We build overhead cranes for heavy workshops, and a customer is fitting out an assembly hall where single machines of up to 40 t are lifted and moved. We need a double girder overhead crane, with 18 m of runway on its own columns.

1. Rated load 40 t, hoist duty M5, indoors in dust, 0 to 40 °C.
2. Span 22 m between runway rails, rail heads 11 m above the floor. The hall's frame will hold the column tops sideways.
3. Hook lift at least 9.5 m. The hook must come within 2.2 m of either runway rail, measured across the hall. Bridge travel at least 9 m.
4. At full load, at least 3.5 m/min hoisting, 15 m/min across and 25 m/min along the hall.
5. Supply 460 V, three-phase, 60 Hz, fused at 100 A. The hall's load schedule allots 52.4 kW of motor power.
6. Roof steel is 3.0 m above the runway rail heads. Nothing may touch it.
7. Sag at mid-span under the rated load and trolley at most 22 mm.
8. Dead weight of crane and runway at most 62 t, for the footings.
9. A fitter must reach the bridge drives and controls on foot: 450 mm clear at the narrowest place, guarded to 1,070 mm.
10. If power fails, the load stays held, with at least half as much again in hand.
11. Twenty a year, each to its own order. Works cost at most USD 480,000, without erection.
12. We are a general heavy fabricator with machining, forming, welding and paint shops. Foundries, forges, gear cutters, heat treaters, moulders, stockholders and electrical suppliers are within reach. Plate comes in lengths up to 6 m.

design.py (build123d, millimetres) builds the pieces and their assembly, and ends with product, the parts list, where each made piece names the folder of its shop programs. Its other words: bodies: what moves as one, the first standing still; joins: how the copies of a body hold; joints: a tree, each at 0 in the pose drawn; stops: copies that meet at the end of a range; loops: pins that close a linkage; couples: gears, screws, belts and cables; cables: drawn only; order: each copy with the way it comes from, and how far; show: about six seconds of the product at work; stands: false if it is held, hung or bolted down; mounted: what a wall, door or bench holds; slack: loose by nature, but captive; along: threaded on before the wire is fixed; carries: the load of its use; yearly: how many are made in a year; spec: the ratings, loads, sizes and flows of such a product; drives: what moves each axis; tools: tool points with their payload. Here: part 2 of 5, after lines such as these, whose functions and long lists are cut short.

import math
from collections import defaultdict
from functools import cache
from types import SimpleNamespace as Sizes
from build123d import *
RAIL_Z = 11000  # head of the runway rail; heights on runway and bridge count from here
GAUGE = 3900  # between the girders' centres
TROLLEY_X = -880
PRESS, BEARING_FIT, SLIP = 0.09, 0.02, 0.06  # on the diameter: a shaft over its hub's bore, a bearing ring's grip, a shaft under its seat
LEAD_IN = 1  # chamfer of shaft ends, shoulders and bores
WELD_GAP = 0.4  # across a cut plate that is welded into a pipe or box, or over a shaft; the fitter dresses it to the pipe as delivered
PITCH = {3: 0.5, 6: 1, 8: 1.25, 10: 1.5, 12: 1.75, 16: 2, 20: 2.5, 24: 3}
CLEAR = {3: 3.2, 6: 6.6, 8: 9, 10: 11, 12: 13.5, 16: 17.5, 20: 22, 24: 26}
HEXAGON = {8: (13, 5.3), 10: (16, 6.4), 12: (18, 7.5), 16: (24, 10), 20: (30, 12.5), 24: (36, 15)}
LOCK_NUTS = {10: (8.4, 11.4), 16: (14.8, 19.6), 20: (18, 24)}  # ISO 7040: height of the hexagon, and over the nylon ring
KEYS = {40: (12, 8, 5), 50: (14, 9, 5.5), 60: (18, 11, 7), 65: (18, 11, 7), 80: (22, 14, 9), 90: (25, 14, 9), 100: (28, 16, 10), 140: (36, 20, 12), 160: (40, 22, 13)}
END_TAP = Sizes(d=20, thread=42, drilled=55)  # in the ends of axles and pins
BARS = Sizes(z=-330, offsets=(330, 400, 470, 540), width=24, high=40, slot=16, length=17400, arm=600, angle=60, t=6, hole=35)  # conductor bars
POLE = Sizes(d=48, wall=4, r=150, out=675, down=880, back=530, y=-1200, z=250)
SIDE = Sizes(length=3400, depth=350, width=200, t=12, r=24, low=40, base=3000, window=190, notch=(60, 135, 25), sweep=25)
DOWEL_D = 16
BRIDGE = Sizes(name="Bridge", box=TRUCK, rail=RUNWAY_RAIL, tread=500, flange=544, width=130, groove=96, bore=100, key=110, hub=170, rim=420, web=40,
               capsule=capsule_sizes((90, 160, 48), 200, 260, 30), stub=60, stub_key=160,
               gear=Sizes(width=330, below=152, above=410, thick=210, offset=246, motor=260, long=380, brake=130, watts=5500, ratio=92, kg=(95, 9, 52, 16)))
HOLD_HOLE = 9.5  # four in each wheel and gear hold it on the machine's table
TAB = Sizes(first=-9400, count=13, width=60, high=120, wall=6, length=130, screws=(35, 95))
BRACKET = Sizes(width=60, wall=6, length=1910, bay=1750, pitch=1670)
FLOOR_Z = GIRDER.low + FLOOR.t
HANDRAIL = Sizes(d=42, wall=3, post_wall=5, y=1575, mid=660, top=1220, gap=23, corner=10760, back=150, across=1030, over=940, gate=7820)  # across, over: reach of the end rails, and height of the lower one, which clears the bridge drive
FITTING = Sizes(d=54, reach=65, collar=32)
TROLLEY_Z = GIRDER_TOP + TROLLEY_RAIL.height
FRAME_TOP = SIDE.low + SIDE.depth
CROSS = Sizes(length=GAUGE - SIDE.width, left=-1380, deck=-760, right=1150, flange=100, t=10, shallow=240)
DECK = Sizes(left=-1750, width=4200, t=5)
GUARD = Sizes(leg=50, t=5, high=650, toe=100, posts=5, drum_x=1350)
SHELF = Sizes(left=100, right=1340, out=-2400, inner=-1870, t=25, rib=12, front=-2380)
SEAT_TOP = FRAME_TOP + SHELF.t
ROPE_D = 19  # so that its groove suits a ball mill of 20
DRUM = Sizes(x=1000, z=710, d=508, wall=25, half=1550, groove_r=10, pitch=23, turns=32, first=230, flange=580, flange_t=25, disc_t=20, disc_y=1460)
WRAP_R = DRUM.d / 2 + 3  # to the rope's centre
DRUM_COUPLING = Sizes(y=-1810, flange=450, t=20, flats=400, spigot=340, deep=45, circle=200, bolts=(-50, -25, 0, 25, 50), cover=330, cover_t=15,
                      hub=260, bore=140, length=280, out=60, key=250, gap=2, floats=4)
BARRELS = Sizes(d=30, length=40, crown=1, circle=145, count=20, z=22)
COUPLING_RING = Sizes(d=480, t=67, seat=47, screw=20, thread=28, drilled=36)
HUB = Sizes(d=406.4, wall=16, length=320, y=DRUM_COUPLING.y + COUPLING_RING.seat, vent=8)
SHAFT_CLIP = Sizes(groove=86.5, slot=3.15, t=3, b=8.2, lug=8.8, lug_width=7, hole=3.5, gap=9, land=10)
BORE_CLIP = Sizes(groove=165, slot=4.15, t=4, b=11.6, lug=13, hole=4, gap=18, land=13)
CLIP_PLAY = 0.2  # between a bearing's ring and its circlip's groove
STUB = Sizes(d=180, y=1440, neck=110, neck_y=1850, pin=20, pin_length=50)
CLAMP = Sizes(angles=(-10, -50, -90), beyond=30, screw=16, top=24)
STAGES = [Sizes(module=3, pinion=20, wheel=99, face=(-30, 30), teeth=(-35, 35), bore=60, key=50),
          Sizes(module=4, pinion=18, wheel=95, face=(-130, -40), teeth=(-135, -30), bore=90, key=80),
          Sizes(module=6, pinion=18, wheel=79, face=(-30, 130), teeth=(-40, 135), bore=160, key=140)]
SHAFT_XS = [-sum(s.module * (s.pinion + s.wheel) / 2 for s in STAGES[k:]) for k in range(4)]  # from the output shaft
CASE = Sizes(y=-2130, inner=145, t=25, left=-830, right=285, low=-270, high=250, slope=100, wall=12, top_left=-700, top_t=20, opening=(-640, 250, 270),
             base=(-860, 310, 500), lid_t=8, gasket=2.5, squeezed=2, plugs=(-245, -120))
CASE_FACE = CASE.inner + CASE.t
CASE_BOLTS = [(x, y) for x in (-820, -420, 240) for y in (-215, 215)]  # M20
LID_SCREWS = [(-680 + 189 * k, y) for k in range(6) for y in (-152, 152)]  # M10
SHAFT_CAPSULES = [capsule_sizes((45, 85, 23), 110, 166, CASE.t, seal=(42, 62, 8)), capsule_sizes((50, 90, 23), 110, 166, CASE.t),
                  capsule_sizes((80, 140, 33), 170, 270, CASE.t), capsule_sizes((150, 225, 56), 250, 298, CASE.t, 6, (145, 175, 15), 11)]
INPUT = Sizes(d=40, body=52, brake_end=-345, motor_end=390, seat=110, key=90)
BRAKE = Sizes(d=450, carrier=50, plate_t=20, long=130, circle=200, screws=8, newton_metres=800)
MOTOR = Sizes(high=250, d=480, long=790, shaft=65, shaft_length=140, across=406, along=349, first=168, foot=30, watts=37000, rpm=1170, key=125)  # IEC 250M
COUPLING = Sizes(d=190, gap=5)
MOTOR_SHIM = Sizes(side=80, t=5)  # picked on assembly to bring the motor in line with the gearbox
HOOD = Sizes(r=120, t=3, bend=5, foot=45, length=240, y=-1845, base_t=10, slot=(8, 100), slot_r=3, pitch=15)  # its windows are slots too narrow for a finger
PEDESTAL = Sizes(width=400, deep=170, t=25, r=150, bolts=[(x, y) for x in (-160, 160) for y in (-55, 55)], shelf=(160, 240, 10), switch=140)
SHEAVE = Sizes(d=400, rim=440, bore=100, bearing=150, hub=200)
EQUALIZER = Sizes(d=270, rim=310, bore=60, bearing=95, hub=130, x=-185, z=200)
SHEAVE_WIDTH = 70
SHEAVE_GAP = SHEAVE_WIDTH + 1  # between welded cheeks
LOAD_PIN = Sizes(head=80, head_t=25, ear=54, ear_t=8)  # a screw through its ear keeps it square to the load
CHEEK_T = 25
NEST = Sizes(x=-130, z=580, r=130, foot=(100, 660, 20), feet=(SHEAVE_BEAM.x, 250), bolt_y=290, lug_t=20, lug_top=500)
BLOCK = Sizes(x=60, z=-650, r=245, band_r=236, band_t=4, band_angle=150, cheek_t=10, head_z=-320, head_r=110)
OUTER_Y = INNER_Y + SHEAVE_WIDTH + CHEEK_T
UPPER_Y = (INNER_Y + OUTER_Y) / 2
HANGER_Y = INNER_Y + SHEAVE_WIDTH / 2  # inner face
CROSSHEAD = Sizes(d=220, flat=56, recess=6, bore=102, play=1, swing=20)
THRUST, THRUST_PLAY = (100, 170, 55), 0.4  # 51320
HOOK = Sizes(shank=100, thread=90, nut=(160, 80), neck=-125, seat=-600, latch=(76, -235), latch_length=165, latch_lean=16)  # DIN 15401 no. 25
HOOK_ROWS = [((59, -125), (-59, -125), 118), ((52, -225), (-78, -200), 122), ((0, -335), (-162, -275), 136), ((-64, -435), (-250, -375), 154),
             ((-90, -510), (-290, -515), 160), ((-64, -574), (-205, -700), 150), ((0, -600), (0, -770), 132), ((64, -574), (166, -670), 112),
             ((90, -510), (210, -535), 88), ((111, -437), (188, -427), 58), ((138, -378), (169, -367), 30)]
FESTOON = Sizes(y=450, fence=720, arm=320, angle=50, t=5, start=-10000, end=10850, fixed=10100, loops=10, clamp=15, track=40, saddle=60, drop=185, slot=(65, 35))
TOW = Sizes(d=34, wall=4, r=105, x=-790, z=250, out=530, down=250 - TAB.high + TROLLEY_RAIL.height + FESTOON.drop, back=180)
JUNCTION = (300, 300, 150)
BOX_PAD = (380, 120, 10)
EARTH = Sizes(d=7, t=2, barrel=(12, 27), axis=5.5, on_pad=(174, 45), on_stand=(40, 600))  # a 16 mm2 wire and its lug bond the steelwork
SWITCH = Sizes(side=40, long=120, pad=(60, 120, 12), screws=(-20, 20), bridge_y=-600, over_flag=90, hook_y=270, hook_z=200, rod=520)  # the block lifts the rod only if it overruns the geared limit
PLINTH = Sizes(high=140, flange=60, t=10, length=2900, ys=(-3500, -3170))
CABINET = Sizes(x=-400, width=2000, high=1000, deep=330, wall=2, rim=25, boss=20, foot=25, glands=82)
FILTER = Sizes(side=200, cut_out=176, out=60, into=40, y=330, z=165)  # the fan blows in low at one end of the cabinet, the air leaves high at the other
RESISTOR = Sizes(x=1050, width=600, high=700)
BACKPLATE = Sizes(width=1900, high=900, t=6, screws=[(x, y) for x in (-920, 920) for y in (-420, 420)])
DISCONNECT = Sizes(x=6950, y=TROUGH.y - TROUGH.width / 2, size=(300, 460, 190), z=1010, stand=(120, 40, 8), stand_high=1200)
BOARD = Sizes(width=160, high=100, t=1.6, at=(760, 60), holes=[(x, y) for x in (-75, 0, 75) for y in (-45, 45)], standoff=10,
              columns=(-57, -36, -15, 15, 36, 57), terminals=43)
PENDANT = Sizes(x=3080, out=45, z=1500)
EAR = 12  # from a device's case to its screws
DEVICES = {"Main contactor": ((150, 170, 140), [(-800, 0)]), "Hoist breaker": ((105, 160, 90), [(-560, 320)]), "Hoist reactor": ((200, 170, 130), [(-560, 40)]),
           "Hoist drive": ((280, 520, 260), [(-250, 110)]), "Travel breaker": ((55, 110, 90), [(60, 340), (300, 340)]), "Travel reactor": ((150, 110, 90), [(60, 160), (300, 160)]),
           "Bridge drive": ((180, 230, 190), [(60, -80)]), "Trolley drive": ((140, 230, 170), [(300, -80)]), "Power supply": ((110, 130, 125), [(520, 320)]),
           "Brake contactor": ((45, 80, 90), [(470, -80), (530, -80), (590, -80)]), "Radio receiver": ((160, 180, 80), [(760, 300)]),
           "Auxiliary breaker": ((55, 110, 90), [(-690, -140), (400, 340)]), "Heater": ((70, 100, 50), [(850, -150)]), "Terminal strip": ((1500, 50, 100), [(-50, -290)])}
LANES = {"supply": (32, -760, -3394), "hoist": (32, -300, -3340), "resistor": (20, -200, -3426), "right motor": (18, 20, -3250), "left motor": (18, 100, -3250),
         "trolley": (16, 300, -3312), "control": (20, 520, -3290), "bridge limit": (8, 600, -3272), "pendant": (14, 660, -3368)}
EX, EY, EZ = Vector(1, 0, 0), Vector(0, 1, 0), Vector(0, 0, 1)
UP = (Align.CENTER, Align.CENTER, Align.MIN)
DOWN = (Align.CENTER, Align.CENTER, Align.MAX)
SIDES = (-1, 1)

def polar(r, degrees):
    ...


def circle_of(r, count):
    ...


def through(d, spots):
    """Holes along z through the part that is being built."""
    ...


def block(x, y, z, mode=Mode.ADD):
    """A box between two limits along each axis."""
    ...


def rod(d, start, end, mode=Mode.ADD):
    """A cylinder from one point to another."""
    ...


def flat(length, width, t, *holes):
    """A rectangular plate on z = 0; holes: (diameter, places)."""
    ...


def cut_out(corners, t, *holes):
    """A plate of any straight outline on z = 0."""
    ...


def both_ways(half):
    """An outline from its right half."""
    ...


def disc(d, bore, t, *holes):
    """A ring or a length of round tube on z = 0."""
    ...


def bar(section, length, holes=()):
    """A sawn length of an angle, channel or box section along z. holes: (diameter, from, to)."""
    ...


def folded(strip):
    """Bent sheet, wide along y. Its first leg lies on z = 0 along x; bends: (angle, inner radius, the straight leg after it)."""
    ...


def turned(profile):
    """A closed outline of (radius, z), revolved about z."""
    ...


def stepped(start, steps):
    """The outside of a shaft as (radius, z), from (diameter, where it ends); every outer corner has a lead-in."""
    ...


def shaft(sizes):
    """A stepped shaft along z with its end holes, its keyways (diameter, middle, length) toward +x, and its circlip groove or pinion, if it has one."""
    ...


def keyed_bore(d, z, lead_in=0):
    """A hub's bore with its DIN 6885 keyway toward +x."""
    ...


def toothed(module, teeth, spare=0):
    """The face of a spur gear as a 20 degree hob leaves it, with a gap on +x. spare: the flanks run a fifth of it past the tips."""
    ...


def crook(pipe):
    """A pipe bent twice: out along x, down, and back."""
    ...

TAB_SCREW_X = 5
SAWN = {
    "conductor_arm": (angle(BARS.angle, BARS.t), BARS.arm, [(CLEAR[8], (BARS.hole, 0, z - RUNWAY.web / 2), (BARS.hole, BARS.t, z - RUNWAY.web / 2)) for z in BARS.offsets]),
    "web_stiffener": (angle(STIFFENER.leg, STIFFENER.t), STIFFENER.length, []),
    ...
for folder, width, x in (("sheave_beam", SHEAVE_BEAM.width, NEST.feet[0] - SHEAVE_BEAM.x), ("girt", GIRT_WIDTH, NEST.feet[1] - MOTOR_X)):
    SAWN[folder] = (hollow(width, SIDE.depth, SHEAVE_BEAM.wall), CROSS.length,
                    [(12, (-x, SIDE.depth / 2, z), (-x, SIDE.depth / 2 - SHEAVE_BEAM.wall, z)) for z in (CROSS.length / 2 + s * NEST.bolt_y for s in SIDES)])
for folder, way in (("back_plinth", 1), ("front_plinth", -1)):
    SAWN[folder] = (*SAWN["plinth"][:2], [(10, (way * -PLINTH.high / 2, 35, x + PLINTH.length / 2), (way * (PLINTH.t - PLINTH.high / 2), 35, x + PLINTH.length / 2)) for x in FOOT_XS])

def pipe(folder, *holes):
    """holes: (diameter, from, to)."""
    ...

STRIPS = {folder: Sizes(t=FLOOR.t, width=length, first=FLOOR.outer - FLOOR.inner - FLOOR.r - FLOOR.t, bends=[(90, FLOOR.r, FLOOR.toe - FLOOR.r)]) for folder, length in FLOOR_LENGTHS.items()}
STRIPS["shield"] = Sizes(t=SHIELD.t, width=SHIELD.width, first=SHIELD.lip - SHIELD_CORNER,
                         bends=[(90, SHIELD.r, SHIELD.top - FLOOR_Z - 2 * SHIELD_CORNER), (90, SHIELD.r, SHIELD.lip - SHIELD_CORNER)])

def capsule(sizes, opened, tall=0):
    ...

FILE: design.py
def finned(d, z, count):
    """A motor's frame along z, with its cooling fins."""
    rod(0.86 * d, (0, 0, z[0]), (0, 0, z[1]))
    with Locations((0, 0, z[0] + 25)):
        with PolarLocations(0.455 * d, count, 180 / count):
            Box(0.09 * d, 0.018 * d, z[1] - z[0] - 35, align=UP)


def make_travel_motor(wheel):
    g = wheel.gear
    with BuildPart() as motor:
        Cylinder(g.motor / 2, 20, align=UP)
        finned(g.motor, (0, g.long), 24)
        block((0.3 * g.motor, g.motor / 2 + 70), (-60, 60), (60, 200))
    return motor.part


def make_travel_brake(wheel):
    """The disc brake under the motor's fan cowl."""
    g = wheel.gear
    with BuildPart() as brake:
        Cylinder(g.motor / 2, g.brake, align=UP)
        fillet(brake.edges().sort_by(Axis.Z)[-1], 25)
        with Locations((0, 0, g.brake)):
            with PolarLocations(0.22 * g.motor, 12):
                Box(0.22 * g.motor, 8, 12, mode=Mode.SUBTRACT)
    return brake.part


# ================================================================ Trolley frame
def make_cross_channel():
    return bar(*SAWN["cross_channel"])


def make_deck_channel():
    return bar(*SAWN["deck_channel"])


def make_sheave_beam():
    return bar(*SAWN["sheave_beam"])


def make_girt():
    return bar(*SAWN["girt"])


def make_deck():
    return flat(CROSS.deck - DECK.left, DECK.width, DECK.t)


def make_guard_post():
    return bar(*SAWN["guard_post"])


def make_guard_rail():
    return bar(*SAWN["guard_rail"])


def make_guard_return():
    return bar(*SAWN["guard_return"])


def make_drum_guard():
    return bar(*SAWN["drum_guard"])


def make_toe_plate():
    return flat(DECK.width, GUARD.toe, GUARD.t)


def make_side_toe_plate():
    return flat(CROSS.deck - DECK.left - GUARD.t, GUARD.toe, GUARD.t)


def make_trolley_tray():
    return bar(*SAWN["trolley_tray"])


def make_tow_arm():
    return crook(TOW)


SHELF_BOLTS = [(DRUM.x + x, CASE.y + y) for x, y in CASE_BOLTS]


def make_shelf():
    return cut_out([(SHELF.left, SHELF.out), (SHELF.right, SHELF.out), (SHELF.right, SHELF.inner), (SHELF.left, SHELF.inner)], SHELF.t, (20, SHELF_BOLTS))


def make_shelf_front():
    return flat(SHELF.right - SHELF.left - 40, SIDE.depth, SHELF.rib)


def make_shelf_rib():
    return flat(-GAUGE / 2 - SIDE.width / 2 - SHELF.front - SHELF.rib, SIDE.depth, SHELF.rib)


def make_motor_bearer():
    return bar(*SAWN["motor_bearer"])


def make_motor_shim():
    half, slot = MOTOR_SHIM.side / 2, CLEAR[20] / 2
    return cut_out(both_ways([(slot, slot), (slot, -half), (half, -half), (half, half)]), MOTOR_SHIM.t)


def make_pedestal_pad():
    return flat(PEDESTAL.width, PEDESTAL.deep - 10, SHELF.t, (20, PEDESTAL.bolts))


def make_box_pad():
    return flat(*BOX_PAD, (8, [EARTH.on_pad, *[(s * (JUNCTION[1] / 2 + EAR), 0) for s in SIDES]]))


def make_switch_pad():
    return flat(*SWITCH.pad, (6, [(0, y) for y in SWITCH.screws]))


# ================================================================ Hoist gearbox
CASE_SCREWS = [(x + u, v) for x, sizes in zip(SHAFT_XS, SHAFT_CAPSULES) for u, v in circle_of(sizes.circle, sizes.screws)]
WALL_R = 24
WALL_SETBACK = (WALL_R + CASE.wall) * math.tan(math.radians(22.5))
STRIPS["case_nose"] = Sizes(t=CASE.wall, width=2 * CASE.inner, first=CASE.high - CASE.low - CASE.slope - WALL_SETBACK,
                            bends=[(45, WALL_R, CASE.slope * math.sqrt(2) - 2 * WALL_SETBACK), (45, WALL_R, 70)])
BREATHER_AT = (-500, 0)


def make_case_side():
    corners = [(CASE.left, CASE.low), (CASE.right, CASE.low), (CASE.right, CASE.high), (CASE.left + CASE.slope, CASE.high), (CASE.left, CASE.high - CASE.slope)]
    return cut_out(corners, CASE.t, *[(sizes.spigot, [(x, 0)]) for x, sizes in zip(SHAFT_XS, SHAFT_CAPSULES)], (12, CASE_SCREWS))


def make_case_base():
    left, right, wide = CASE.base
    return cut_out([(left, -wide / 2), (right, -wide / 2), (right, wide / 2), (left, wide / 2)], CASE.t, (CLEAR[20], CASE_BOLTS))


def make_case_nose():
    return folded(STRIPS["case_nose"])


def make_case_end():
    return cut_out(both_ways([(CASE.inner, CASE.low), (CASE.inner, CASE.high)]), CASE.wall, (20, [(0, z) for z in CASE.plugs]))


def lid_plate(t, hole, opened):
    left, right, wide = CASE.opening
    with BuildPart() as plate:
        with BuildSketch():
            with Locations(((CASE.top_left + CASE.right) / 2, 0)):
                RectangleRounded(CASE.right - CASE.top_left, 2 * CASE_FACE, 10)
            if opened:
                with Locations(((left + right) / 2, 0)):
                    RectangleRounded(right - left, wide, 10, mode=Mode.SUBTRACT)
        extrude(amount=t)
        through(hole, LID_SCREWS)
        if not opened:
            through(20, [BREATHER_AT])
    return plate.part


def make_case_top():
    return lid_plate(CASE.top_t, 10, True)


def make_lid_gasket():
    return lid_plate(CASE.gasket, CLEAR[10], True)


def make_lid():
    return lid_plate(CASE.lid_t, CLEAR[10], False)


def make_plug():
    with BuildPart() as plug:
        Cylinder(10, 14, align=DOWN)
        Cylinder(12.5, 4, align=UP)
        with BuildSketch(Plane.XY.offset(4)):
            RegularPolygon(9.5, 6, major_radius=False)
        extrude(amount=8)
    return plug.part


def make_breather():
    return turned([(3, -12), (10, -12), (10, 0), (14, 0), (14, 12), (9, 12), (9, 22), (18, 22), (18, 34), (14, 38), (0, 38), (0, 30), (3, 30)])


def gear_holes(stage):
    return circle_of((stage.bore + stage.module * stage.wheel) / 4, 4)


def gear(stage):
    wide = stage.face[1] - stage.face[0]
    with BuildPart() as part:
        extrude(toothed(stage.module, stage.wheel), wide, EZ)
        keyed_bore(stage.bore, (0, wide), LEAD_IN)
        through(HOLD_HOLE, gear_holes(stage))
    return part.part


def make_first_gear():
    return gear(STAGES[0])


def make_second_gear():
    return gear(STAGES[1])


def make_output_gear():
    return gear(STAGES[2])


def gearbox_shaft(k):
    """Shaft 0 is the motor's, 3 the drum's; z runs from the middle of the case toward the drum."""
    d, _, wide = SHAFT_CAPSULES[k].bearing
    journal, inner, outer = d + BEARING_FIT, CASE.inner, CASE.inner + wide
    stage, carried = STAGES[k] if k < 3 else None, STAGES[k - 1]
    teeth = (stage.module * (stage.pinion + 2), stage.teeth[1]) if stage else None
    keys, start = [(carried.bore, sum(carried.face) / 2, carried.key)], -outer
    if k == 0:
        land, end, start = SHAFT_CAPSULES[0].seal[0], INPUT.d - SLIP, INPUT.brake_end
        steps = [(end, start + INPUT.seat), (land, -outer), (journal, -inner), (INPUT.body, stage.teeth[0]), teeth, (INPUT.body, inner), (journal, outer),
                 (land, INPUT.motor_end - INPUT.seat), (end, INPUT.motor_end)]
        keys = [(INPUT.d, z, INPUT.key) for z in (start + INPUT.seat / 2, INPUT.motor_end - INPUT.seat / 2)]
    elif k == 1:
        steps = [(journal, -inner), (carried.bore, stage.teeth[0]), teeth, (carried.bore + PRESS, carried.face[1]), (carried.bore - 2, inner), (journal, outer)]
    elif k == 2:
        steps = [(journal, -inner), (carried.bore + PRESS, stage.teeth[0]), teeth, (carried.bore, inner), (journal, outer)]
    else:
        hub = DRUM_COUPLING
        shoulder = hub.y - hub.out - CASE.y
        steps = [(journal, -inner), (carried.bore + 14, carried.face[0]), (carried.bore + PRESS, inner), (journal, outer), (SHAFT_CAPSULES[3].seal[0], shoulder),
                 (hub.bore + PRESS, shoulder + hub.length)]
        keys += [(hub.bore, shoulder + hub.length / 2, hub.key)]
    return Sizes(start=start, steps=steps, keys=keys, taps=(False, False), stage=stage)


def make_input_shaft():
    return shaft(gearbox_shaft(0))


def make_second_shaft():
    return shaft(gearbox_shaft(1))


def make_third_shaft():
    return shaft(gearbox_shaft(2))


def make_output_shaft():
    return shaft(gearbox_shaft(3))


def make_input_capsule():
    return capsule(SHAFT_CAPSULES[0], True)


def make_brake_capsule():
    return capsule(SHAFT_CAPSULES[0], True, BRAKE.carrier)


def make_second_capsule():
    return capsule(SHAFT_CAPSULES[1], False)


def make_third_capsule():
    return capsule(SHAFT_CAPSULES[2], False)


def make_output_capsule():
    return capsule(SHAFT_CAPSULES[3], False)


def make_output_open_capsule():
    return capsule(SHAFT_CAPSULES[3], True)


def make_seal(bore, outer, wide):
    """A lip seal; its open side lies on z = 0 and faces the oil."""
    return turned([(outer / 2, 0), (outer / 2, wide), (bore / 2 + 2, wide), (bore / 2, wide / 3), (bore / 2, wide / 5), (bore / 2 + 3, wide / 5), (bore / 2 + 3.5, wide - 2),
                   (outer / 2 - 2, wide - 2), (outer / 2 - 2, 0)])


# ================================================================ Motor, coupling and brake
BRAKE_SCREWS = circle_of(BRAKE.circle, BRAKE.screws)
BRAKE_FACE = CASE_FACE + BRAKE.carrier + BRAKE.plate_t


def make_brake_plate():
    return disc(BRAKE.d, 70, BRAKE.plate_t, (CLEAR[12], circle_of(SHAFT_CAPSULES[0].circle, 4)), (12, BRAKE_SCREWS))


def make_brake():
    """Housing with coil, springs and a ribbed cover; its back lies on z = 0."""
    r, face = BRAKE.d / 2, BRAKE.long - 15
    with BuildPart() as brake:
        add(turned([(90, 0), (r, 0), (r, face - 10), (r - 10, face), (r - 45, face), (70, face + 12), (70, face + 32), (32, face + 32), (32, face + 48), (0, face + 48),
                    (0, face), (45, face), (45, 52), (r - 45, 52), (r - 45, 28), (90, 28)]))
        with Locations((0, 0, face - 2)):
            with PolarLocations(122, 16):
                Box(112, 7, 22, align=UP)
        through(CLEAR[12], BRAKE_SCREWS)
    return brake.part


def make_brake_disc():
    start = -INPUT.brake_end - INPUT.seat - BRAKE_FACE
    with BuildPart() as part:
        rod(66, (0, 0, start), (0, 0, start + INPUT.seat))
        rod(BRAKE.d - 100, (0, 0, 28.2), (0, 0, 51.8))
        keyed_bore(INPUT.d, (start, start + INPUT.seat))
    return part.part


MOTOR_FEET = [(s * MOTOR.across / 2, MOTOR.first + k * MOTOR.along) for s in SIDES for k in (0, 1)]
MOTOR_BOX = Sizes(side=(-420, -200), high=(-60, 200), along=(200, 460))


def make_hoist_motor():
    """z runs back from the shaft's shoulder, x is up."""
    cowl = MOTOR.long - 170
    with BuildPart() as motor:
        rod(0.6 * MOTOR.d, (0, 0, 4), (0, 0, 40))
        rod(0.94 * MOTOR.d, (0, 0, 40), (0, 0, 70))
        finned(MOTOR.d, (70, cowl), 36)
        rod(MOTOR.d, (0, 0, cowl), (0, 0, MOTOR.long))
        fillet(motor.edges().sort_by(Axis.Z)[-1], 45)
        for s in SIDES:
            feet = (MOTOR.first - 45, MOTOR.first + MOTOR.along + 45)
            block((-MOTOR.high, MOTOR.foot - MOTOR.high), (s * 120, s * (MOTOR.across / 2 + 42)), feet)
            block((-MOTOR.high, -120), (s * 120, s * 160), feet)
        block(MOTOR_BOX.high, MOTOR_BOX.side, MOTOR_BOX.along)
        for y, z in MOTOR_FEET:
            rod(24, (-MOTOR.high, y, z), (MOTOR.foot - MOTOR.high, y, z), Mode.SUBTRACT)
        rod(262, (0, 0, 140), (0, 0, cowl - 70), Mode.SUBTRACT)
        Hole(35.05)
    return motor.part


def make_hoist_rotor():
    with BuildPart() as rotor:
        rod(MOTOR.shaft, (0, 0, -MOTOR.shaft_length), (0, 0, 0))
        rod(70, (0, 0, 0), (0, 0, MOTOR.long - 2))
        rod(260, (0, 0, 150), (0, 0, MOTOR.long - 250))
        with BuildSketch(Plane(origin=(MOTOR.shaft / 2 - KEYS[MOTOR.shaft][2], 0, -MOTOR.shaft_length / 2), x_dir=EZ, z_dir=EX)):
            SlotOverall(MOTOR.key, KEYS[MOTOR.shaft][0])
        extrude(amount=KEYS[MOTOR.shaft][1])
    return rotor.part


def make_encoder():
    return turned([(0, 0), (60, 0), (60, 8), (50, 8), (50, 70), (44, 76), (0, 76)])


def make_coupling():
    """Both hubs and the elastic ring between them; z = 0 is the gearbox shaft's shoulder."""
    joint, end = INPUT.seat + COUPLING.gap, INPUT.seat + COUPLING.gap + MOTOR.shaft_length
    with BuildPart() as coupling:
        rod(110, (0, 0, 0), (0, 0, end))
        for z in ((joint - 55, joint - 8), (joint + 3, joint + 50)):
            rod(COUPLING.d, (0, 0, z[0]), (0, 0, z[1]))
        rod(COUPLING.d - 14, (0, 0, joint - 8), (0, 0, joint + 3))
        keyed_bore(INPUT.d, (0, joint))
        keyed_bore(MOTOR.shaft, (joint, end))
    return coupling.part


HOOD_LEG = DRUM.z - FRAME_TOP - HOOD.base_t - HOOD.t - HOOD.bend
STRIPS["hood"] = Sizes(t=HOOD.t, width=HOOD.length, first=HOOD.foot, bends=[(90, HOOD.bend, HOOD_LEG), (-180, HOOD.r, HOOD_LEG), (90, HOOD.bend, HOOD.foot)])
HOOD_HALF = HOOD.foot + HOOD.bend + HOOD.t + HOOD.r
HOOD_SCREWS = [(s * (HOOD_HALF - 18), y) for s in SIDES for y in (40, HOOD.length - 40)]
HOOD_SLOTS = [(y + HOOD.pitch * k, z) for y in (70, HOOD.length - 70) for k in range(-2, 3) for z in (110, 240)]


def make_hood():
    with BuildPart() as hood:
        add(folded(STRIPS["hood"]))
        with BuildSketch(Plane.YZ):
            with Locations(*HOOD_SLOTS):
                RectangleRounded(*HOOD.slot, HOOD.slot_r)
        extrude(amount=2 * HOOD_HALF, mode=Mode.SUBTRACT)
        through(CLEAR[8], [(HOOD_HALF + x, y) for x, y in HOOD_SCREWS])
    return hood.part


def make_hood_base():
    return cut_out(both_ways([(HOOD_HALF, 0), (HOOD_HALF, HOOD.length)]), HOOD.base_t, (8, HOOD_SCREWS))


# ================================================================ Drum
def groove_z(degrees):
    """Where the groove lies along a shell, so many degrees before (-) its outer end."""
    return DRUM.first + DRUM.pitch * (DRUM.turns + degrees / 360)


def clamp_holes(hand):
    return [(CLAMP.screw, (*polar(DRUM.d / 2, hand * a), groove_z(a) + CLAMP.beyond), (*polar(DRUM.d / 2 - DRUM.wall - 2, hand * a), groove_z(a) + CLAMP.beyond)) for a in CLAMP.angles]


@cache
def make_right_hand_shell():
    """Half of the drum, from its middle along z; it is made in halves to fit the machine's table."""
    with BuildPart() as turn:
        with BuildLine():
            helix = Helix(DRUM.pitch, DRUM.pitch, WRAP_R)
        with BuildSketch(Plane(origin=helix @ 0, z_dir=helix % 0)):
            Circle(DRUM.groove_r)
        sweep(is_frenet=True)
    with BuildPart() as shell:
        Cylinder(DRUM.d / 2, DRUM.half, align=UP, rotation=(0, 0, 45))
        Hole(DRUM.d / 2 - DRUM.wall)
        for hole in clamp_holes(1):
            rod(*hole, Mode.SUBTRACT)
        with Locations(*[(0, 0, DRUM.first + DRUM.pitch * k) for k in range(DRUM.turns)]):
            add(turn.part, mode=Mode.SUBTRACT)
        with Locations(*[(WRAP_R, 0, groove_z(a)) for a in (0, -360 * DRUM.turns)]):
            Sphere(DRUM.groove_r + 0.02, rotation=(0, 20, 180), mode=Mode.SUBTRACT)
    return shell.part


def make_left_hand_shell():
    with BuildPart() as shell:
        add(mirror(make_right_hand_shell(), Plane.XZ, mode=Mode.PRIVATE))
    return shell.part


def make_hub_flange():
    return disc(DRUM.flange, HUB.d + WELD_GAP, DRUM.flange_t)


def make_stub_flange():
    return disc(DRUM.flange, STUB.d + WELD_GAP, DRUM.flange_t)


def make_hub_disc():
    return disc(DRUM.d - 2 * DRUM.wall - WELD_GAP, HUB.d + WELD_GAP, DRUM.disc_t, (HUB.vent, [(0, (DRUM.d - 2 * DRUM.wall + HUB.d) / 4)]))


def make_stub_disc():
    return disc(DRUM.d - 2 * DRUM.wall - WELD_GAP, STUB.d + WELD_GAP, DRUM.disc_t, (30, [(180, 0)]))


def make_drum_hub():
    return pipe("drum_hub")


COUPLING_BOLTS = [polar(DRUM_COUPLING.circle, side + turn) for side in (0, 180) for turn in DRUM_COUPLING.bolts]


def make_coupling_ring():
    """Its back, on z = 0, is welded to the drum's hub. The coupling's spigot sits in its bore, and the coupling's flats drive its two shoulders."""
    c, ring = DRUM_COUPLING, COUPLING_RING
    r, core = c.spigot / 2, (ring.screw - PITCH[ring.screw]) / 2
    tapped = turned([(0, 0), (ring.screw / 2, 0), (ring.screw / 2, -ring.thread), (core, -ring.thread), (core, -ring.drilled), (0, -ring.drilled - core / math.tan(math.radians(59)))])
    with BuildPart() as part:
        add(disc(ring.d, c.spigot, ring.t))
        block((-ring.d, ring.d), (-c.flats / 2, c.flats / 2), (ring.seat, ring.t), Mode.SUBTRACT)
        with Locations((0, 0, ring.seat)):
            Cone(r, r + LEAD_IN, LEAD_IN, align=DOWN, mode=Mode.SUBTRACT)
            with Locations(*COUPLING_BOLTS):
                add(tapped, mode=Mode.SUBTRACT)
    return part.part


def make_drum_coupling():
    """The housing with its two sealed covers, drawn as one; z runs from its flange's face into the drum."""
    c, half = DRUM_COUPLING, BARRELS.length / 2 + DRUM_COUPLING.floats
    outside = stepped(-c.t - c.cover_t, [(c.cover, -c.t), (c.flange, 0), (c.spigot - SLIP, c.deep), (c.cover, c.deep + c.cover_t)])
    with BuildPart() as housing:
        add(turned([(c.hub / 2 + c.gap, outside[0][1]), *outside, (c.hub / 2 + c.gap, outside[-1][1])]))
        for s in SIDES:
            block((-c.flange, c.flange), (s * (c.flats - SLIP) / 2, s * c.flange), (-c.t, 0), Mode.SUBTRACT)
        chamfer(housing.edges().filter_by(Axis.X).filter_by_position(Axis.Z, -LEAD_IN / 2, LEAD_IN / 2), LEAD_IN / 2)
        through(CLEAR[COUPLING_RING.screw], COUPLING_BOLTS)
        with Locations((0, 0, BARRELS.z)):
            Cylinder(BARRELS.circle + c.gap, 2 * half, mode=Mode.SUBTRACT)
            with PolarLocations(BARRELS.circle, BARRELS.count):
                Cylinder((BARRELS.d + SLIP) / 2, 2 * half, mode=Mode.SUBTRACT)
    return housing.part


def make_drum_coupling_hub():
    """The hub with its ring of crowned barrels, on which the housing rocks and slides."""
    c, half, r = DRUM_COUPLING, BARRELS.length / 2, BARRELS.d / 2
    with BuildPart() as barrel:
        with BuildSketch(Plane.XZ):
            with BuildLine():
                Polyline((r - BARRELS.crown, half), (0, half), (0, -half), (r - BARRELS.crown, -half))
                ThreePointArc((r - BARRELS.crown, -half), (r, 0), (r - BARRELS.crown, half))
            make_face()
        revolve(axis=Axis.Z)
    with BuildPart() as hub:
        rod(c.hub, (0, 0, -c.out), (0, 0, c.length - c.out))
        with Locations((0, 0, BARRELS.z)):
            Cylinder(BARRELS.circle - c.gap, BARRELS.length)
            with PolarLocations(BARRELS.circle, BARRELS.count):
                add(barrel.part)
        keyed_bore(c.bore, (-c.out, c.length - c.out), LEAD_IN)
    return hub.part


PEDESTAL_FACE = GAUGE / 2 + PEDESTAL.t / 2
STUB_SEAT = PEDESTAL_FACE - BRIDGE.capsule.depth
STUB_END = PEDESTAL_FACE + BRIDGE.capsule.top + 6
STUB_CLIP = STUB_SEAT + BRIDGE.capsule.bearing[2] + CLIP_PLAY
STUB_SHAFT = Sizes(start=STUB.y, keys=[], taps=(False, False),
                   groove=Sizes(d=BRIDGE.capsule.bearing[0], floor=SHAFT_CLIP.groove, start=STUB_CLIP, end=STUB_CLIP + SHAFT_CLIP.slot),
                   steps=[(STUB.d, STUB.neck_y), (STUB.neck, STUB_SEAT), (BRIDGE.capsule.bearing[0] + BEARING_FIT, STUB_SEAT + BRIDGE.capsule.bearing[2] + SHAFT_CLIP.land),
                          (BRIDGE.capsule.bearing[0] - 8, STUB_END), (STUB.pin, STUB_END + STUB.pin_length)])
CAPSULE_CLIP = -BRIDGE.capsule.depth - CLIP_PLAY
PEDESTAL_CAPSULE = Sizes(**{**vars(BRIDGE.capsule), "depth": BRIDGE.capsule.depth + BORE_CLIP.land,
                            "groove": Sizes(d=BRIDGE.capsule.bearing[1], floor=BORE_CLIP.groove, start=CAPSULE_CLIP - BORE_CLIP.slot, end=CAPSULE_CLIP)})


def make_drum_stub():
    return shaft(STUB_SHAFT)


def make_pedestal_capsule():  # its bearing is sealed, so its back is open for the press sleeve and the circlip pliers
    return capsule(PEDESTAL_CAPSULE, True)


def make_shaft_circlip():
    clip, inner = SHAFT_CLIP, SHAFT_CLIP.groove / 2
    across = (clip.gap + clip.lug_width) / 2
    with BuildPart() as ring:
        with BuildSketch():
            with Locations((0, 0.2 * clip.b)):
                Circle(inner + 0.8 * clip.b)
            with Locations(*[(s * across, -0.6 * inner) for s in SIDES]):
                Rectangle(clip.lug_width, inner, align=(Align.CENTER, Align.MAX))
            Circle(inner + clip.lug, mode=Mode.INTERSECT)
            Circle(inner, mode=Mode.SUBTRACT)
            Rectangle(clip.gap, clip.groove, align=(Align.CENTER, Align.MAX), mode=Mode.SUBTRACT)
        extrude(amount=clip.t)
        through(clip.hole, [(s * across, -math.sqrt((inner + clip.lug - clip.hole) ** 2 - across ** 2)) for s in SIDES])
    return ring.part


def make_bore_circlip():
    clip, outer = BORE_CLIP, BORE_CLIP.groove / 2
    with BuildPart() as ring:
        with BuildSketch():
            Circle(outer + clip.b)
            with Locations((0, -0.2 * clip.b)):
                Circle(outer - 0.8 * clip.b, mode=Mode.SUBTRACT)
            with Locations((0, -outer)):
                RectangleRounded(clip.gap + 4 * clip.hole, 2 * clip.lug, clip.hole)
            Circle(outer, mode=Mode.INTERSECT)
            Rectangle(clip.gap, clip.groove, align=(Align.CENTER, Align.MAX), mode=Mode.SUBTRACT)
        extrude(amount=clip.t)
        through(clip.hole, [(s * (clip.gap / 2 + clip.hole), clip.lug - clip.hole - outer) for s in SIDES])
    return ring.part


def make_rope_clamp():
    """z points out from the drum, x along it from the screw; the rope lies in the groove."""
    with BuildPart() as clamp:
        block((-CLAMP.beyond - 11, 22), (-20, 20), (7, CLAMP.top))
        block((12, 22), (-20, 20), (0, 7))
        rod(ROPE_D + 1, (-CLAMP.beyond, -20, WRAP_R - DRUM.d / 2), (-CLAMP.beyond, 20, WRAP_R - DRUM.d / 2), Mode.SUBTRACT)
        Hole(CLEAR[CLAMP.screw] / 2)
    return clamp.part


PEDESTAL_HIGH = DRUM.z - SEAT_TOP - PEDESTAL.t
PEDESTAL_SCREWS = circle_of(BRIDGE.capsule.circle, 4)
SWITCH_FEET = [(s * 62, 30) for s in SIDES]


def make_pedestal_base():
    return flat(PEDESTAL.width, PEDESTAL.deep, PEDESTAL.t, (CLEAR[20], PEDESTAL.bolts))


def make_pedestal():
    with BuildPart() as plate:
        with BuildSketch():
            with BuildLine():
                Polyline((-PEDESTAL.r, 0), (-PEDESTAL.width / 2 + 10, -PEDESTAL_HIGH), (PEDESTAL.width / 2 - 10, -PEDESTAL_HIGH), (PEDESTAL.r, 0))
                ThreePointArc((PEDESTAL.r, 0), (0, PEDESTAL.r), (-PEDESTAL.r, 0))
            make_face()
        extrude(amount=PEDESTAL.t)
        Hole(BRIDGE.capsule.spigot / 2)
        through(12, PEDESTAL_SCREWS)
    return plate.part


def make_switch_shelf():
    return flat(*PEDESTAL.shelf, (8, SWITCH_FEET))


def make_geared_switch():
    """It stands on z = 0 in the middle of its shelf; its shaft lies along y."""
    front = STUB_END - PEDESTAL_FACE - PEDESTAL.shelf[1] / 2 + 2
    with BuildPart() as switch:
        block((-48, 48), (front, 110), (0, PEDESTAL.switch + 55))
        fillet(switch.edges().filter_by(Axis.Y).group_by(Axis.Z)[-1], 15)
        block((-76, 76), (5, 55), (0, 8))
        rod(36.1, (0, front, PEDESTAL.switch), (0, front + 60, PEDESTAL.switch), Mode.SUBTRACT)
        through(CLEAR[8], SWITCH_FEET)
    return switch.part


# ================================================================ Sheave nest and hook block
NEST_LOW = FRAME_TOP + NEST.foot[2]
CHEEK_YS = [s * UPPER_Y + t * (SHEAVE_GAP + CHEEK_T) / 2 for s in SIDES for t in SIDES]
PIN_PLAY = 0.7  # in cut holes that are welded or stacked


def make_nest_cheek():
    with BuildPart() as cheek:
        with BuildSketch():
            with BuildLine():
                left, right, low = NEST.feet[0] - 40 - NEST.x, NEST.feet[1] + 40 - NEST.x, NEST_LOW - NEST.z
                Polyline(polar(NEST.r, 120), (left, low + 100), (left, low), (right, low), (right, low + 100), polar(NEST.r, 60))
                ThreePointArc(polar(NEST.r, 60), (0, NEST.r), polar(NEST.r, 120))
            make_face()
        extrude(amount=CHEEK_T)
        Hole((SHEAVE.bore + PIN_PLAY) / 2)
    return cheek.part


def make_nest_foot():
    return flat(*NEST.foot, (CLEAR[12], [(0, s * NEST.bolt_y) for s in SIDES]))


def make_equalizer_lug():
    half, top = UPPER_Y - SHEAVE_GAP / 2 - CHEEK_T, NEST.lug_top - EQUALIZER.z
    with BuildPart() as lug:
        with BuildSketch():
            with BuildLine():
                Polyline((70, 0), (half, NEST_LOW - EQUALIZER.z), (half, top), (-half, top), (-half, NEST_LOW - EQUALIZER.z), (-70, 0))
                ThreePointArc((-70, 0), (0, -70), (70, 0))
            make_face()
        extrude(amount=NEST.lug_t)
        Hole((EQUALIZER.bore + PIN_PLAY) / 2)
        through(8, [(0, LOAD_PIN.ear)])
    return lug.part


def pin_sizes(half):
    return Sizes(start=-half, steps=[(SHEAVE.bore - SLIP, half)], keys=[], taps=(True, True))


NEST_PIN = pin_sizes(CHEEK_YS[-1] + CHEEK_T / 2)

BLOCK_PIN = pin_sizes(OUTER_Y + SHEAVE_WIDTH / 2 + BLOCK.cheek_t)
LOAD_PIN_LENGTH = SHEAVE_GAP + 2 * NEST.lug_t


def make_nest_pin():
    return shaft(NEST_PIN)


def make_block_pin():
    return shaft(BLOCK_PIN)


def make_load_pin():
    r, head, neck, top = EQUALIZER.bore / 2 - SLIP / 2, LOAD_PIN.head / 2, LOAD_PIN_LENGTH, LOAD_PIN_LENGTH + LOAD_PIN.head_t
    with BuildPart() as pin:
        add(turned([(10, 0), (r - 2, 0), (r, 2), (r, neck), (head, neck), (head, top), (0, top), (0, END_TAP.thread), (10, END_TAP.thread)]))
        block((-12, 12), (r, LOAD_PIN.ear + 12), (neck, neck + LOAD_PIN.ear_t))
        through(CLEAR[8], [(0, LOAD_PIN.ear)])
    return pin.part


def make_sheave(sizes):
    r, rim = sizes.d / 2, sizes.rim / 2
    hub = SHEAVE_WIDTH / 2 - 2
    with BuildPart() as sheave:
        with BuildSketch(Plane.XZ):
            half = [(sizes.bearing / 2, hub), (sizes.hub / 2, hub), (sizes.hub / 2 + 6, 12), (r - 32, 12), (r - 14, 22), (rim, 28), (rim, 21), (r - 4, 9.2)]
            with BuildLine():
                Polyline(*[(x, -y) for x, y in half[::-1]], *half)
                ThreePointArc(half[-1], (r - DRUM.groove_r, 0), (half[-1][0], -half[-1][1]))
            make_face()
        revolve(axis=Axis.Z)
    return sheave.part


def make_sheave_bearing(sizes):
    half = SHEAVE_WIDTH / 2
    race, outer = sizes.bore / 2 + 8, sizes.bearing / 2 - 0.04
    return turned([(sizes.bore / 2, -half), (race, -half), (race, 4 - half), (outer, 4 - half), (outer, half - 4), (race, half - 4), (race, half), (sizes.bore / 2, half)])


def make_hanger():
    lean = math.degrees(math.asin((BLOCK.r - BLOCK.head_r) / -BLOCK.head_z))
    big, small = polar(BLOCK.r, -lean), Vector(polar(BLOCK.head_r, -lean)) + Vector(0, BLOCK.head_z)
    with BuildPart() as hanger:
        with BuildSketch():
            with BuildLine():
                ThreePointArc(big, (0, BLOCK.r), (-big[0], big[1]))
                Line((-big[0], big[1]), (-small.X, small.Y))
                ThreePointArc((-small.X, small.Y), (0, BLOCK.head_z - BLOCK.head_r), small)
                Line(small, big)
            make_face()
        extrude(amount=CHEEK_T)
        through(SHEAVE.bore + PIN_PLAY, [(0, 0), (0, BLOCK.head_z)])
    return hanger.part


def make_block_cheek():
    return disc(2 * BLOCK.r, SHEAVE.bore + PIN_PLAY, BLOCK.cheek_t)


STRIPS["rope_guard"] = Sizes(t=BLOCK.band_t, width=SHEAVE_WIDTH - 2, first=10, bends=[(BLOCK.band_angle, BLOCK.band_r, 10)])


def make_rope_guard():
    return folded(STRIPS["rope_guard"])


def make_block_spacer():
    return pipe("block_spacer")


CROSSHEAD_END = HANGER_Y + CHEEK_T + CROSSHEAD.play
CROSSHEAD_SHAFT = Sizes(start=-CROSSHEAD_END, keys=[], taps=(True, True),
                        steps=[(SHEAVE.bore - SLIP, CROSSHEAD.play - HANGER_Y), (CROSSHEAD.d, HANGER_Y - CROSSHEAD.play), (SHEAVE.bore - SLIP, CROSSHEAD_END)])
THRUST_SEAT = CROSSHEAD.flat - CROSSHEAD.recess


def make_crosshead():
    """Its trunnions lie along z; x is up."""
    with BuildPart() as head:
        add(shaft(CROSSHEAD_SHAFT))
        block((CROSSHEAD.flat, CROSSHEAD.d), (-CROSSHEAD.d, CROSSHEAD.d), (-CROSSHEAD_END, CROSSHEAD_END), Mode.SUBTRACT)
        rod(THRUST[1] + THRUST_PLAY, (THRUST_SEAT, 0, 0), (CROSSHEAD.d, 0, 0), Mode.SUBTRACT)
        rod(CROSSHEAD.bore, (-CROSSHEAD.d, 0, 0), (CROSSHEAD.d, 0, 0), Mode.SUBTRACT)
    return head.part


NUT_Z = THRUST_SEAT + THRUST[2]


def make_hook():
    """About the crosshead's axis."""
    x, z = HOOK.latch
    with BuildPart() as hook:
        for inner, outer, thick in HOOK_ROWS:
            a, b = Vector(inner[0], 0, inner[1]), Vector(outer[0], 0, outer[1])
            with BuildSketch(Plane(origin=(a + b) / 2, x_dir=a - b, z_dir=(a - b).cross(EY))):
                RectangleRounded((a - b).length, thick, 0.46 * min((a - b).length, thick))
        loft()
        rod(HOOK.shank + BEARING_FIT, (0, 0, HOOK.neck), (0, 0, NUT_Z))
        rod(HOOK.thread, (0, 0, NUT_Z), (0, 0, NUT_Z + HOOK.nut[1]))
        block((20, x + 10), (-8, 8), (z - 10, z + 10))
        rod(8, (x, -15, z), (x, 15, z))
    return hook.part


def make_latch():
    """About its pin; it hangs along -z."""
    with BuildPart() as latch:
        block((-10, 10), (-14, 14), (-HOOK.latch_length, 10))
        block((-10, 10), (-8.2, 8.2), (-24, 10), Mode.SUBTRACT)
        block((-10, 6), (-11, 11), (-HOOK.latch_length, -24), Mode.SUBTRACT)
        rod(8.1, (0, -14, 0), (0, 14, 0), Mode.SUBTRACT)
    return latch.part


def make_thrust_washer():
    return disc(THRUST[1], THRUST[0] + 3, 16)


def make_thrust_race():
    """The shaft washer with its ring of balls."""
    d, outer, high = THRUST
    ball = (high - 32) / 2
    with BuildPart() as race:
        with Locations((0, 0, high - 16)):
            Cylinder(outer / 2 - 0.1, 16, align=UP)
        Hole(d / 2)
        with Locations((0, 0, 16 + ball + 0.5)):
            with PolarLocations((d + outer) / 4, 14):
                Sphere(ball + 0.5)
    return race.part


# ================================================================ Electrics
def make_festoon_arm():
    return bar(*SAWN["festoon_arm"])


def make_back_plinth():
    return bar(*SAWN["back_plinth"])


def make_front_plinth():
    return bar(*SAWN["front_plinth"])


def make_disconnect_stand():
    return bar(*SAWN["disconnect_stand"])


TAB_XS = [TAB.first + BRACKET.pitch * k for k in range(TAB.count)]
TRACK_CLAMPS = [(x - TAB_SCREW_X, 0) for x in TAB_XS]
TRACK_WALL = 2.5


def make_track():
    """C-rail with its support clamps, whose tops lie on z = 0."""
    along, half, top = (FESTOON.start, FESTOON.end), FESTOON.track / 2, -FESTOON.clamp
    with BuildPart() as track:
        block(along, (-half, half), (top - FESTOON.track, top))
        block(along, (TRACK_WALL - half, half - TRACK_WALL), (top - FESTOON.track + TRACK_WALL, top - TRACK_WALL), Mode.SUBTRACT)
        block(along, (-4, 4), (top - FESTOON.track, top - half), Mode.SUBTRACT)
        with Locations(*TRACK_CLAMPS):
            Box(40, FESTOON.track, FESTOON.clamp, align=DOWN)
            Cylinder(5, FESTOON.clamp, align=DOWN, mode=Mode.SUBTRACT)
    return track.part


def make_carrier():
    """Rollers, body and cable saddle, in the track's coordinates; the tow arm can rise and fall in the saddle's slot."""
    axle = -FESTOON.clamp - FESTOON.track + TRACK_WALL + 17
    with BuildPart() as carrier:
        block((-70, 70), (-3.5, 3.5), (-95, axle))
        for x in (-50, 50):
            rod(34, (x, -17, axle), (x, 17, axle))
        block((-40, 40), (-75, 75), (-101, -95))
        for s in SIDES:
            block((-40, 40), (s * 70, s * 75), (-FESTOON.drop - 20, -95))
        rod(2 * FESTOON.saddle, (0, -70, -FESTOON.drop), (0, 70, -FESTOON.drop))
        with BuildSketch(Plane.XZ):
            with Locations((0, -FESTOON.drop)):
                SlotOverall(*FESTOON.slot, rotation=90)
        extrude(amount=75, both=True, mode=Mode.SUBTRACT)
    return carrier.part


def make_collector():
    """Four sprung arms with shoes on one clamp; x lies along the pole, counted from the runway's centre."""
    shoe = BARS.z - BARS.high + BARS.slot - (POLE.z - POLE.down)
    with BuildPart() as collector:
        block((BARS.offsets[0] - 35, BARS.offsets[-1] + 35), (-40, 40), (-40, 40))
        block((BARS.offsets[1] - 20, BARS.offsets[2] + 20), (-50, 50), (-120, -40))
        for x in BARS.offsets:
            rod(18, (x, 0, 30), (x, 150, shoe - 60))
            block((x - 5, x + 5), (100, 200), (shoe - 65, shoe))
        rod(POLE.d, (0, 0, 0), (POLE.out, 0, 0), Mode.SUBTRACT)
    return collector.part


def ears(high):
    return [(0, s * (high / 2 + EAR)) for s in SIDES]


def make_device(size, screw=6, vents=0):
    """A case on z = 0 with an ear above and below, a raised front, and vents if it gives off heat."""
    wide, high, deep = size
    with BuildPart() as device:
        Box(wide, high, deep - 12, align=UP)
        Box(0.8 * wide, 0.55 * high, deep, align=UP)
        Box(min(wide, 60), high + 4 * EAR, 4, align=UP)
        through(CLEAR[screw], ears(high))
        if vents:
            with Locations((0, -0.39 * high, deep - 12)):
                with GridLocations(0.8 * wide / vents, 0, vents, 1):
                    Box(0.4 * wide / vents, 0.14 * high, 8, mode=Mode.SUBTRACT)
    return device.part


def make_disconnect():
    wide, _, deep = DISCONNECT.size
    with BuildPart() as box:
        add(make_device(DISCONNECT.size, 8))
        block((wide / 2, wide / 2 + 25), (-30, 30), (deep - 90, deep - 30))
        rod(18, (wide / 2 + 14, 0, deep - 60), (wide / 2 + 14, 130, deep + 10))
    return box.part


DEVICE_SCREWS = [(x + u, y + v) for size, spots in DEVICES.values() for x, y in spots for u, v in ears(size[1])]
BOARD_SCREWS = [(BOARD.at[0] + x, BOARD.at[1] + y) for x, y in BOARD.holes]
DOOR = Sizes(width=CABINET.width / 2 - 4, deep=20, stud=6)
DOOR_SCREWS = [(x, s * (CABINET.high / 2 - 14)) for x in (-400, 400) for s in SIDES]
BEACON_X = 700
FOOT_ZS = (35, CABINET.deep - 35)


def make_mounting_plate():
    return flat(BACKPLATE.width, BACKPLATE.high, BACKPLATE.t, (CLEAR[8], BACKPLATE.screws), (6, DEVICE_SCREWS), (3, BOARD_SCREWS))


def standing_feet(wide, high):
    """A foot at each side of a case that stands on the plinths; y is up."""
    for s in SIDES:
        block((s * wide / 2, s * (wide / 2 + 2 * CABINET.foot)), (-high / 2, 5 - high / 2), (0, CABINET.deep))
        for z in FOOT_ZS:
            rod(CLEAR[10], (s * (wide / 2 + CABINET.foot), -high / 2, z), (s * (wide / 2 + CABINET.foot), 5 - high / 2, z), Mode.SUBTRACT)


def make_cabinet():
    """Its back lies on z = 0 and y is up."""
    c, low = CABINET, -CABINET.high / 2
    with BuildPart() as case:
        Box(c.width, c.high, c.deep, align=UP)
        block((c.wall - c.width / 2, c.width / 2 - c.wall), (c.wall + low, -low - c.wall), (c.wall, c.deep - 12), Mode.SUBTRACT)
        block((c.rim - c.width / 2, c.width / 2 - c.rim), (c.rim + low, -low - c.rim), (c.wall, c.deep), Mode.SUBTRACT)
        standing_feet(c.width, c.high)
        with Locations(*[(x, y, c.wall) for x, y in BACKPLATE.screws]):
            Cylinder(12, c.boss, align=UP)
            Cylinder(4, c.boss, align=UP, mode=Mode.SUBTRACT)
        with Locations(*[(x + s * c.width / 4, y, c.deep) for s in SIDES for x, y in DOOR_SCREWS]):
            Cylinder(3, 12, align=DOWN, mode=Mode.SUBTRACT)
        for d, x, _ in LANES.values():
            rod(d + 14, (x, low, CABINET.glands), (x, low + 14, CABINET.glands))
            rod(d + 2, (x, low, CABINET.glands), (x, low + 14, CABINET.glands), Mode.SUBTRACT)
        with Locations(*[(s * c.width / 2, -s * FILTER.y, FILTER.z) for s in SIDES]):
            Box(4 * c.wall, FILTER.cut_out, FILTER.cut_out, mode=Mode.SUBTRACT)
        rod(70, (BEACON_X, -low, 130), (BEACON_X, -low - 12, 130))
        rod(20, (BEACON_X, -low, 130), (BEACON_X, -low - 12, 130), Mode.SUBTRACT)
    return case.part


def make_door():
    with BuildPart() as door:
        Box(DOOR.width, CABINET.high, 2, align=UP)
        Box(DOOR.width - 50, CABINET.high - 60, DOOR.deep, align=UP)
        Box(DOOR.width - 54, CABINET.high - 64, DOOR.deep - 2, align=UP, mode=Mode.SUBTRACT)
        block((-440, -415), (-70, 70), (DOOR.deep, DOOR.deep + 30))
        rod(8, (0, 0, DOOR.deep - 2), (0, 0, DOOR.stud))
        through(CLEAR[6], DOOR_SCREWS)
    return door.part


def make_filter(fan):
    """A louvred hood on z = 0 with its spigot in the wall; the fan's hub hangs on struts."""
    with BuildPart() as hood:
        Box(FILTER.side, FILTER.side, FILTER.out, align=UP)
        Box(FILTER.cut_out, FILTER.cut_out, FILTER.into, align=DOWN)
        rod(160, (0, 0, -FILTER.into), (0, 0, FILTER.out - 6), Mode.SUBTRACT)
        with Locations((0, 0, FILTER.out)):
            with GridLocations(0, 16, 1, 10):
                Box(160, 8, 16, mode=Mode.SUBTRACT)
        if fan:
            rod(70, (0, 0, -FILTER.into), (0, 0, 0))
            with Locations((0, 0, -FILTER.into)):
                with PolarLocations(56, 8):
                    Box(56, 4, 6, align=UP)
    return hood.part


def make_earth_lug():
    """Its ring lies on z = 0, and its barrel points along y."""
    with BuildPart() as lug:
        Cylinder(8, EARTH.t, align=UP)
        block((-4, 4), (0, EARTH.barrel[1]), (0, EARTH.t))
        rod(EARTH.d + 3, (0, EARTH.barrel[0], EARTH.axis), (0, EARTH.barrel[1], EARTH.axis))
        Hole(8.4 / 2)
    return lug.part


def make_cable_grip():
    """It is clamped on a rail along z, and grips the pendant's cable, which hangs along y."""
    d = LANES["pendant"][0]
    with BuildPart() as grip:
        Cylinder(FITTING.d / 2, 30)
        block((0, PENDANT.out), (-10, 10), (-8, 8))
        rod(d + 12, (PENDANT.out, -20, 0), (PENDANT.out, 20, 0))
        rod(d, (PENDANT.out, -20, 0), (PENDANT.out, 20, 0), Mode.SUBTRACT)
        Hole(HANDRAIL.d / 2)
    return grip.part


def make_resistors():
    with BuildPart() as case:
        Box(RESISTOR.width, RESISTOR.high, CABINET.deep, align=UP)
        with Locations((0, 0, CABINET.deep)):
            with GridLocations(280, 50, 2, 12):
                Box(240, 16, 12, mode=Mode.SUBTRACT)
        standing_feet(RESISTOR.width, RESISTOR.high)
    return case.part


def make_beacon():
    return turned([(0, -12), (10, -12), (10, 0), (48, 0), (48, 55), (42, 60), (40, 125), (28, 140), (0, 143)])


def make_relay_board():
    return flat(BOARD.width, BOARD.high, BOARD.t, (CLEAR[3], BOARD.holes))


def make_standoff():
    with BuildPart() as standoff:
        with BuildSketch():
            RegularPolygon(2.75, 6, major_radius=False)
        extrude(amount=BOARD.standoff)
        Cylinder(1.5, 6, align=DOWN)
        rod(3, (0, 0, BOARD.standoff), (0, 0, BOARD.standoff - 7), Mode.SUBTRACT)
    return standoff.part


def make_limit_switch(reach=0):
    """It lies on z = 0 with its head toward -y; reach: a rod that the hook block pushes."""
    with BuildPart() as switch:
        block((-SWITCH.side / 2, SWITCH.side / 2), (40 - SWITCH.long, 40), (0, SWITCH.side))
        chamfer(switch.edges().filter_by(Axis.Y).group_by(Axis.Z)[-1], 4)
        through(CLEAR[6], [(0, y) for y in SWITCH.screws])
        if reach:
            rod(10, (0, 40 - SWITCH.long, SWITCH.side / 2), (0, -reach, SWITCH.side / 2))
            rod(50, (0, 40 - reach, SWITCH.side / 2), (0, -reach, SWITCH.side / 2))
    return switch.part


def make_pendant():
    """It hangs from z = 0: the stop button, the key switch, and two buttons for each axis."""
    with BuildPart() as pendant:
        Box(80, 70, 420, align=DOWN)
        fillet(pendant.edges().filter_by(Axis.Z), 12)
        Cone(22, 10, 70, align=UP)
        rod(40, (0, -35, -50), (0, -62, -50))
        rod(22, (40, 0, -50), (48, 0, -50))
        for k in range(6):
            rod(26, (0, -35, -120 - 48 * k), (0, -44, -120 - 48 * k))
    return pendant.part


# ================================================================ Standard parts
def make_bolt(d, length):
    flats, high = HEXAGON[d]
    with BuildPart() as bolt:
        with BuildSketch():
            RegularPolygon(flats / 2, 6, major_radius=False)
        extrude(amount=high)
        Cylinder(d / 2, length, align=DOWN)
    return bolt.part


def make_socket_screw(d, length):
    with BuildPart() as screw:
        Cylinder({3: 5.5, 6: 10, 12: 18}[d] / 2, d, align=UP)
        with BuildSketch(Plane.XY.offset(d)):
            RegularPolygon(0.41 * d, 6, major_radius=False)
        extrude(amount=-0.55 * d, mode=Mode.SUBTRACT)
        Cylinder(d / 2, length, align=DOWN)
    return screw.part


def make_stud(d, length):
    with BuildPart() as stud:
        Cylinder(d / 2, length, align=DOWN)
    return stud.part


def make_dowel():
    return turned([(0, 0), *stepped(0, [(DOWEL_D, 50)]), (0, 50)])


def make_nut(d):
    with BuildPart() as nut:
        with BuildSketch():
            RegularPolygon(HEXAGON[d][0] / 2, 6, major_radius=False)
        extrude(amount=LOCK_NUTS[d][0])
        Cylinder(0.47 * HEXAGON[d][0], LOCK_NUTS[d][1], align=UP)
        Hole(d / 2)
    return nut.part


def make_key(d, length):
    with BuildPart() as key:
        with BuildSketch():
            SlotOverall(length, KEYS[d][0])
        extrude(amount=KEYS[d][1])
    return key.part


# ================================================================ Putting it together
places, bodies, joins, joints, couples, stops = defaultdict(list), defaultdict(list, runway=[]), [], [], [], []
ON_RUNWAY = Pos(0, 0, RAIL_Z)
ON_TROLLEY = Pos(TROLLEY_X, 0, RAIL_Z + TROLLEY_Z)
IN_CABINET = ON_RUNWAY * Location(Plane(origin=(CABINET.x, PLINTH.ys[0], FLOOR_Z + PLINTH.high + CABINET.high / 2), x_dir=-EX, z_dir=EY))


def at(x=0, y=0, z=0, z_dir=EZ, x_dir=None):
    """A place: where a piece's origin lies, and where its z and x point."""
    return Location(Plane(origin=(x, y, z), z_dir=z_dir, x_dir=x_dir or (EY if abs(z_dir.X) > 0.9 else EX)))


def numbers(vector):
    return [round(v, 5) + 0.0 for v in vector]


def point(frame, xyz=(0, 0, 0)):
    return numbers((frame * Pos(*xyz)).position)


def direction(frame, way=EZ):
    return numbers((frame * Pos(*way)).position - frame.position)
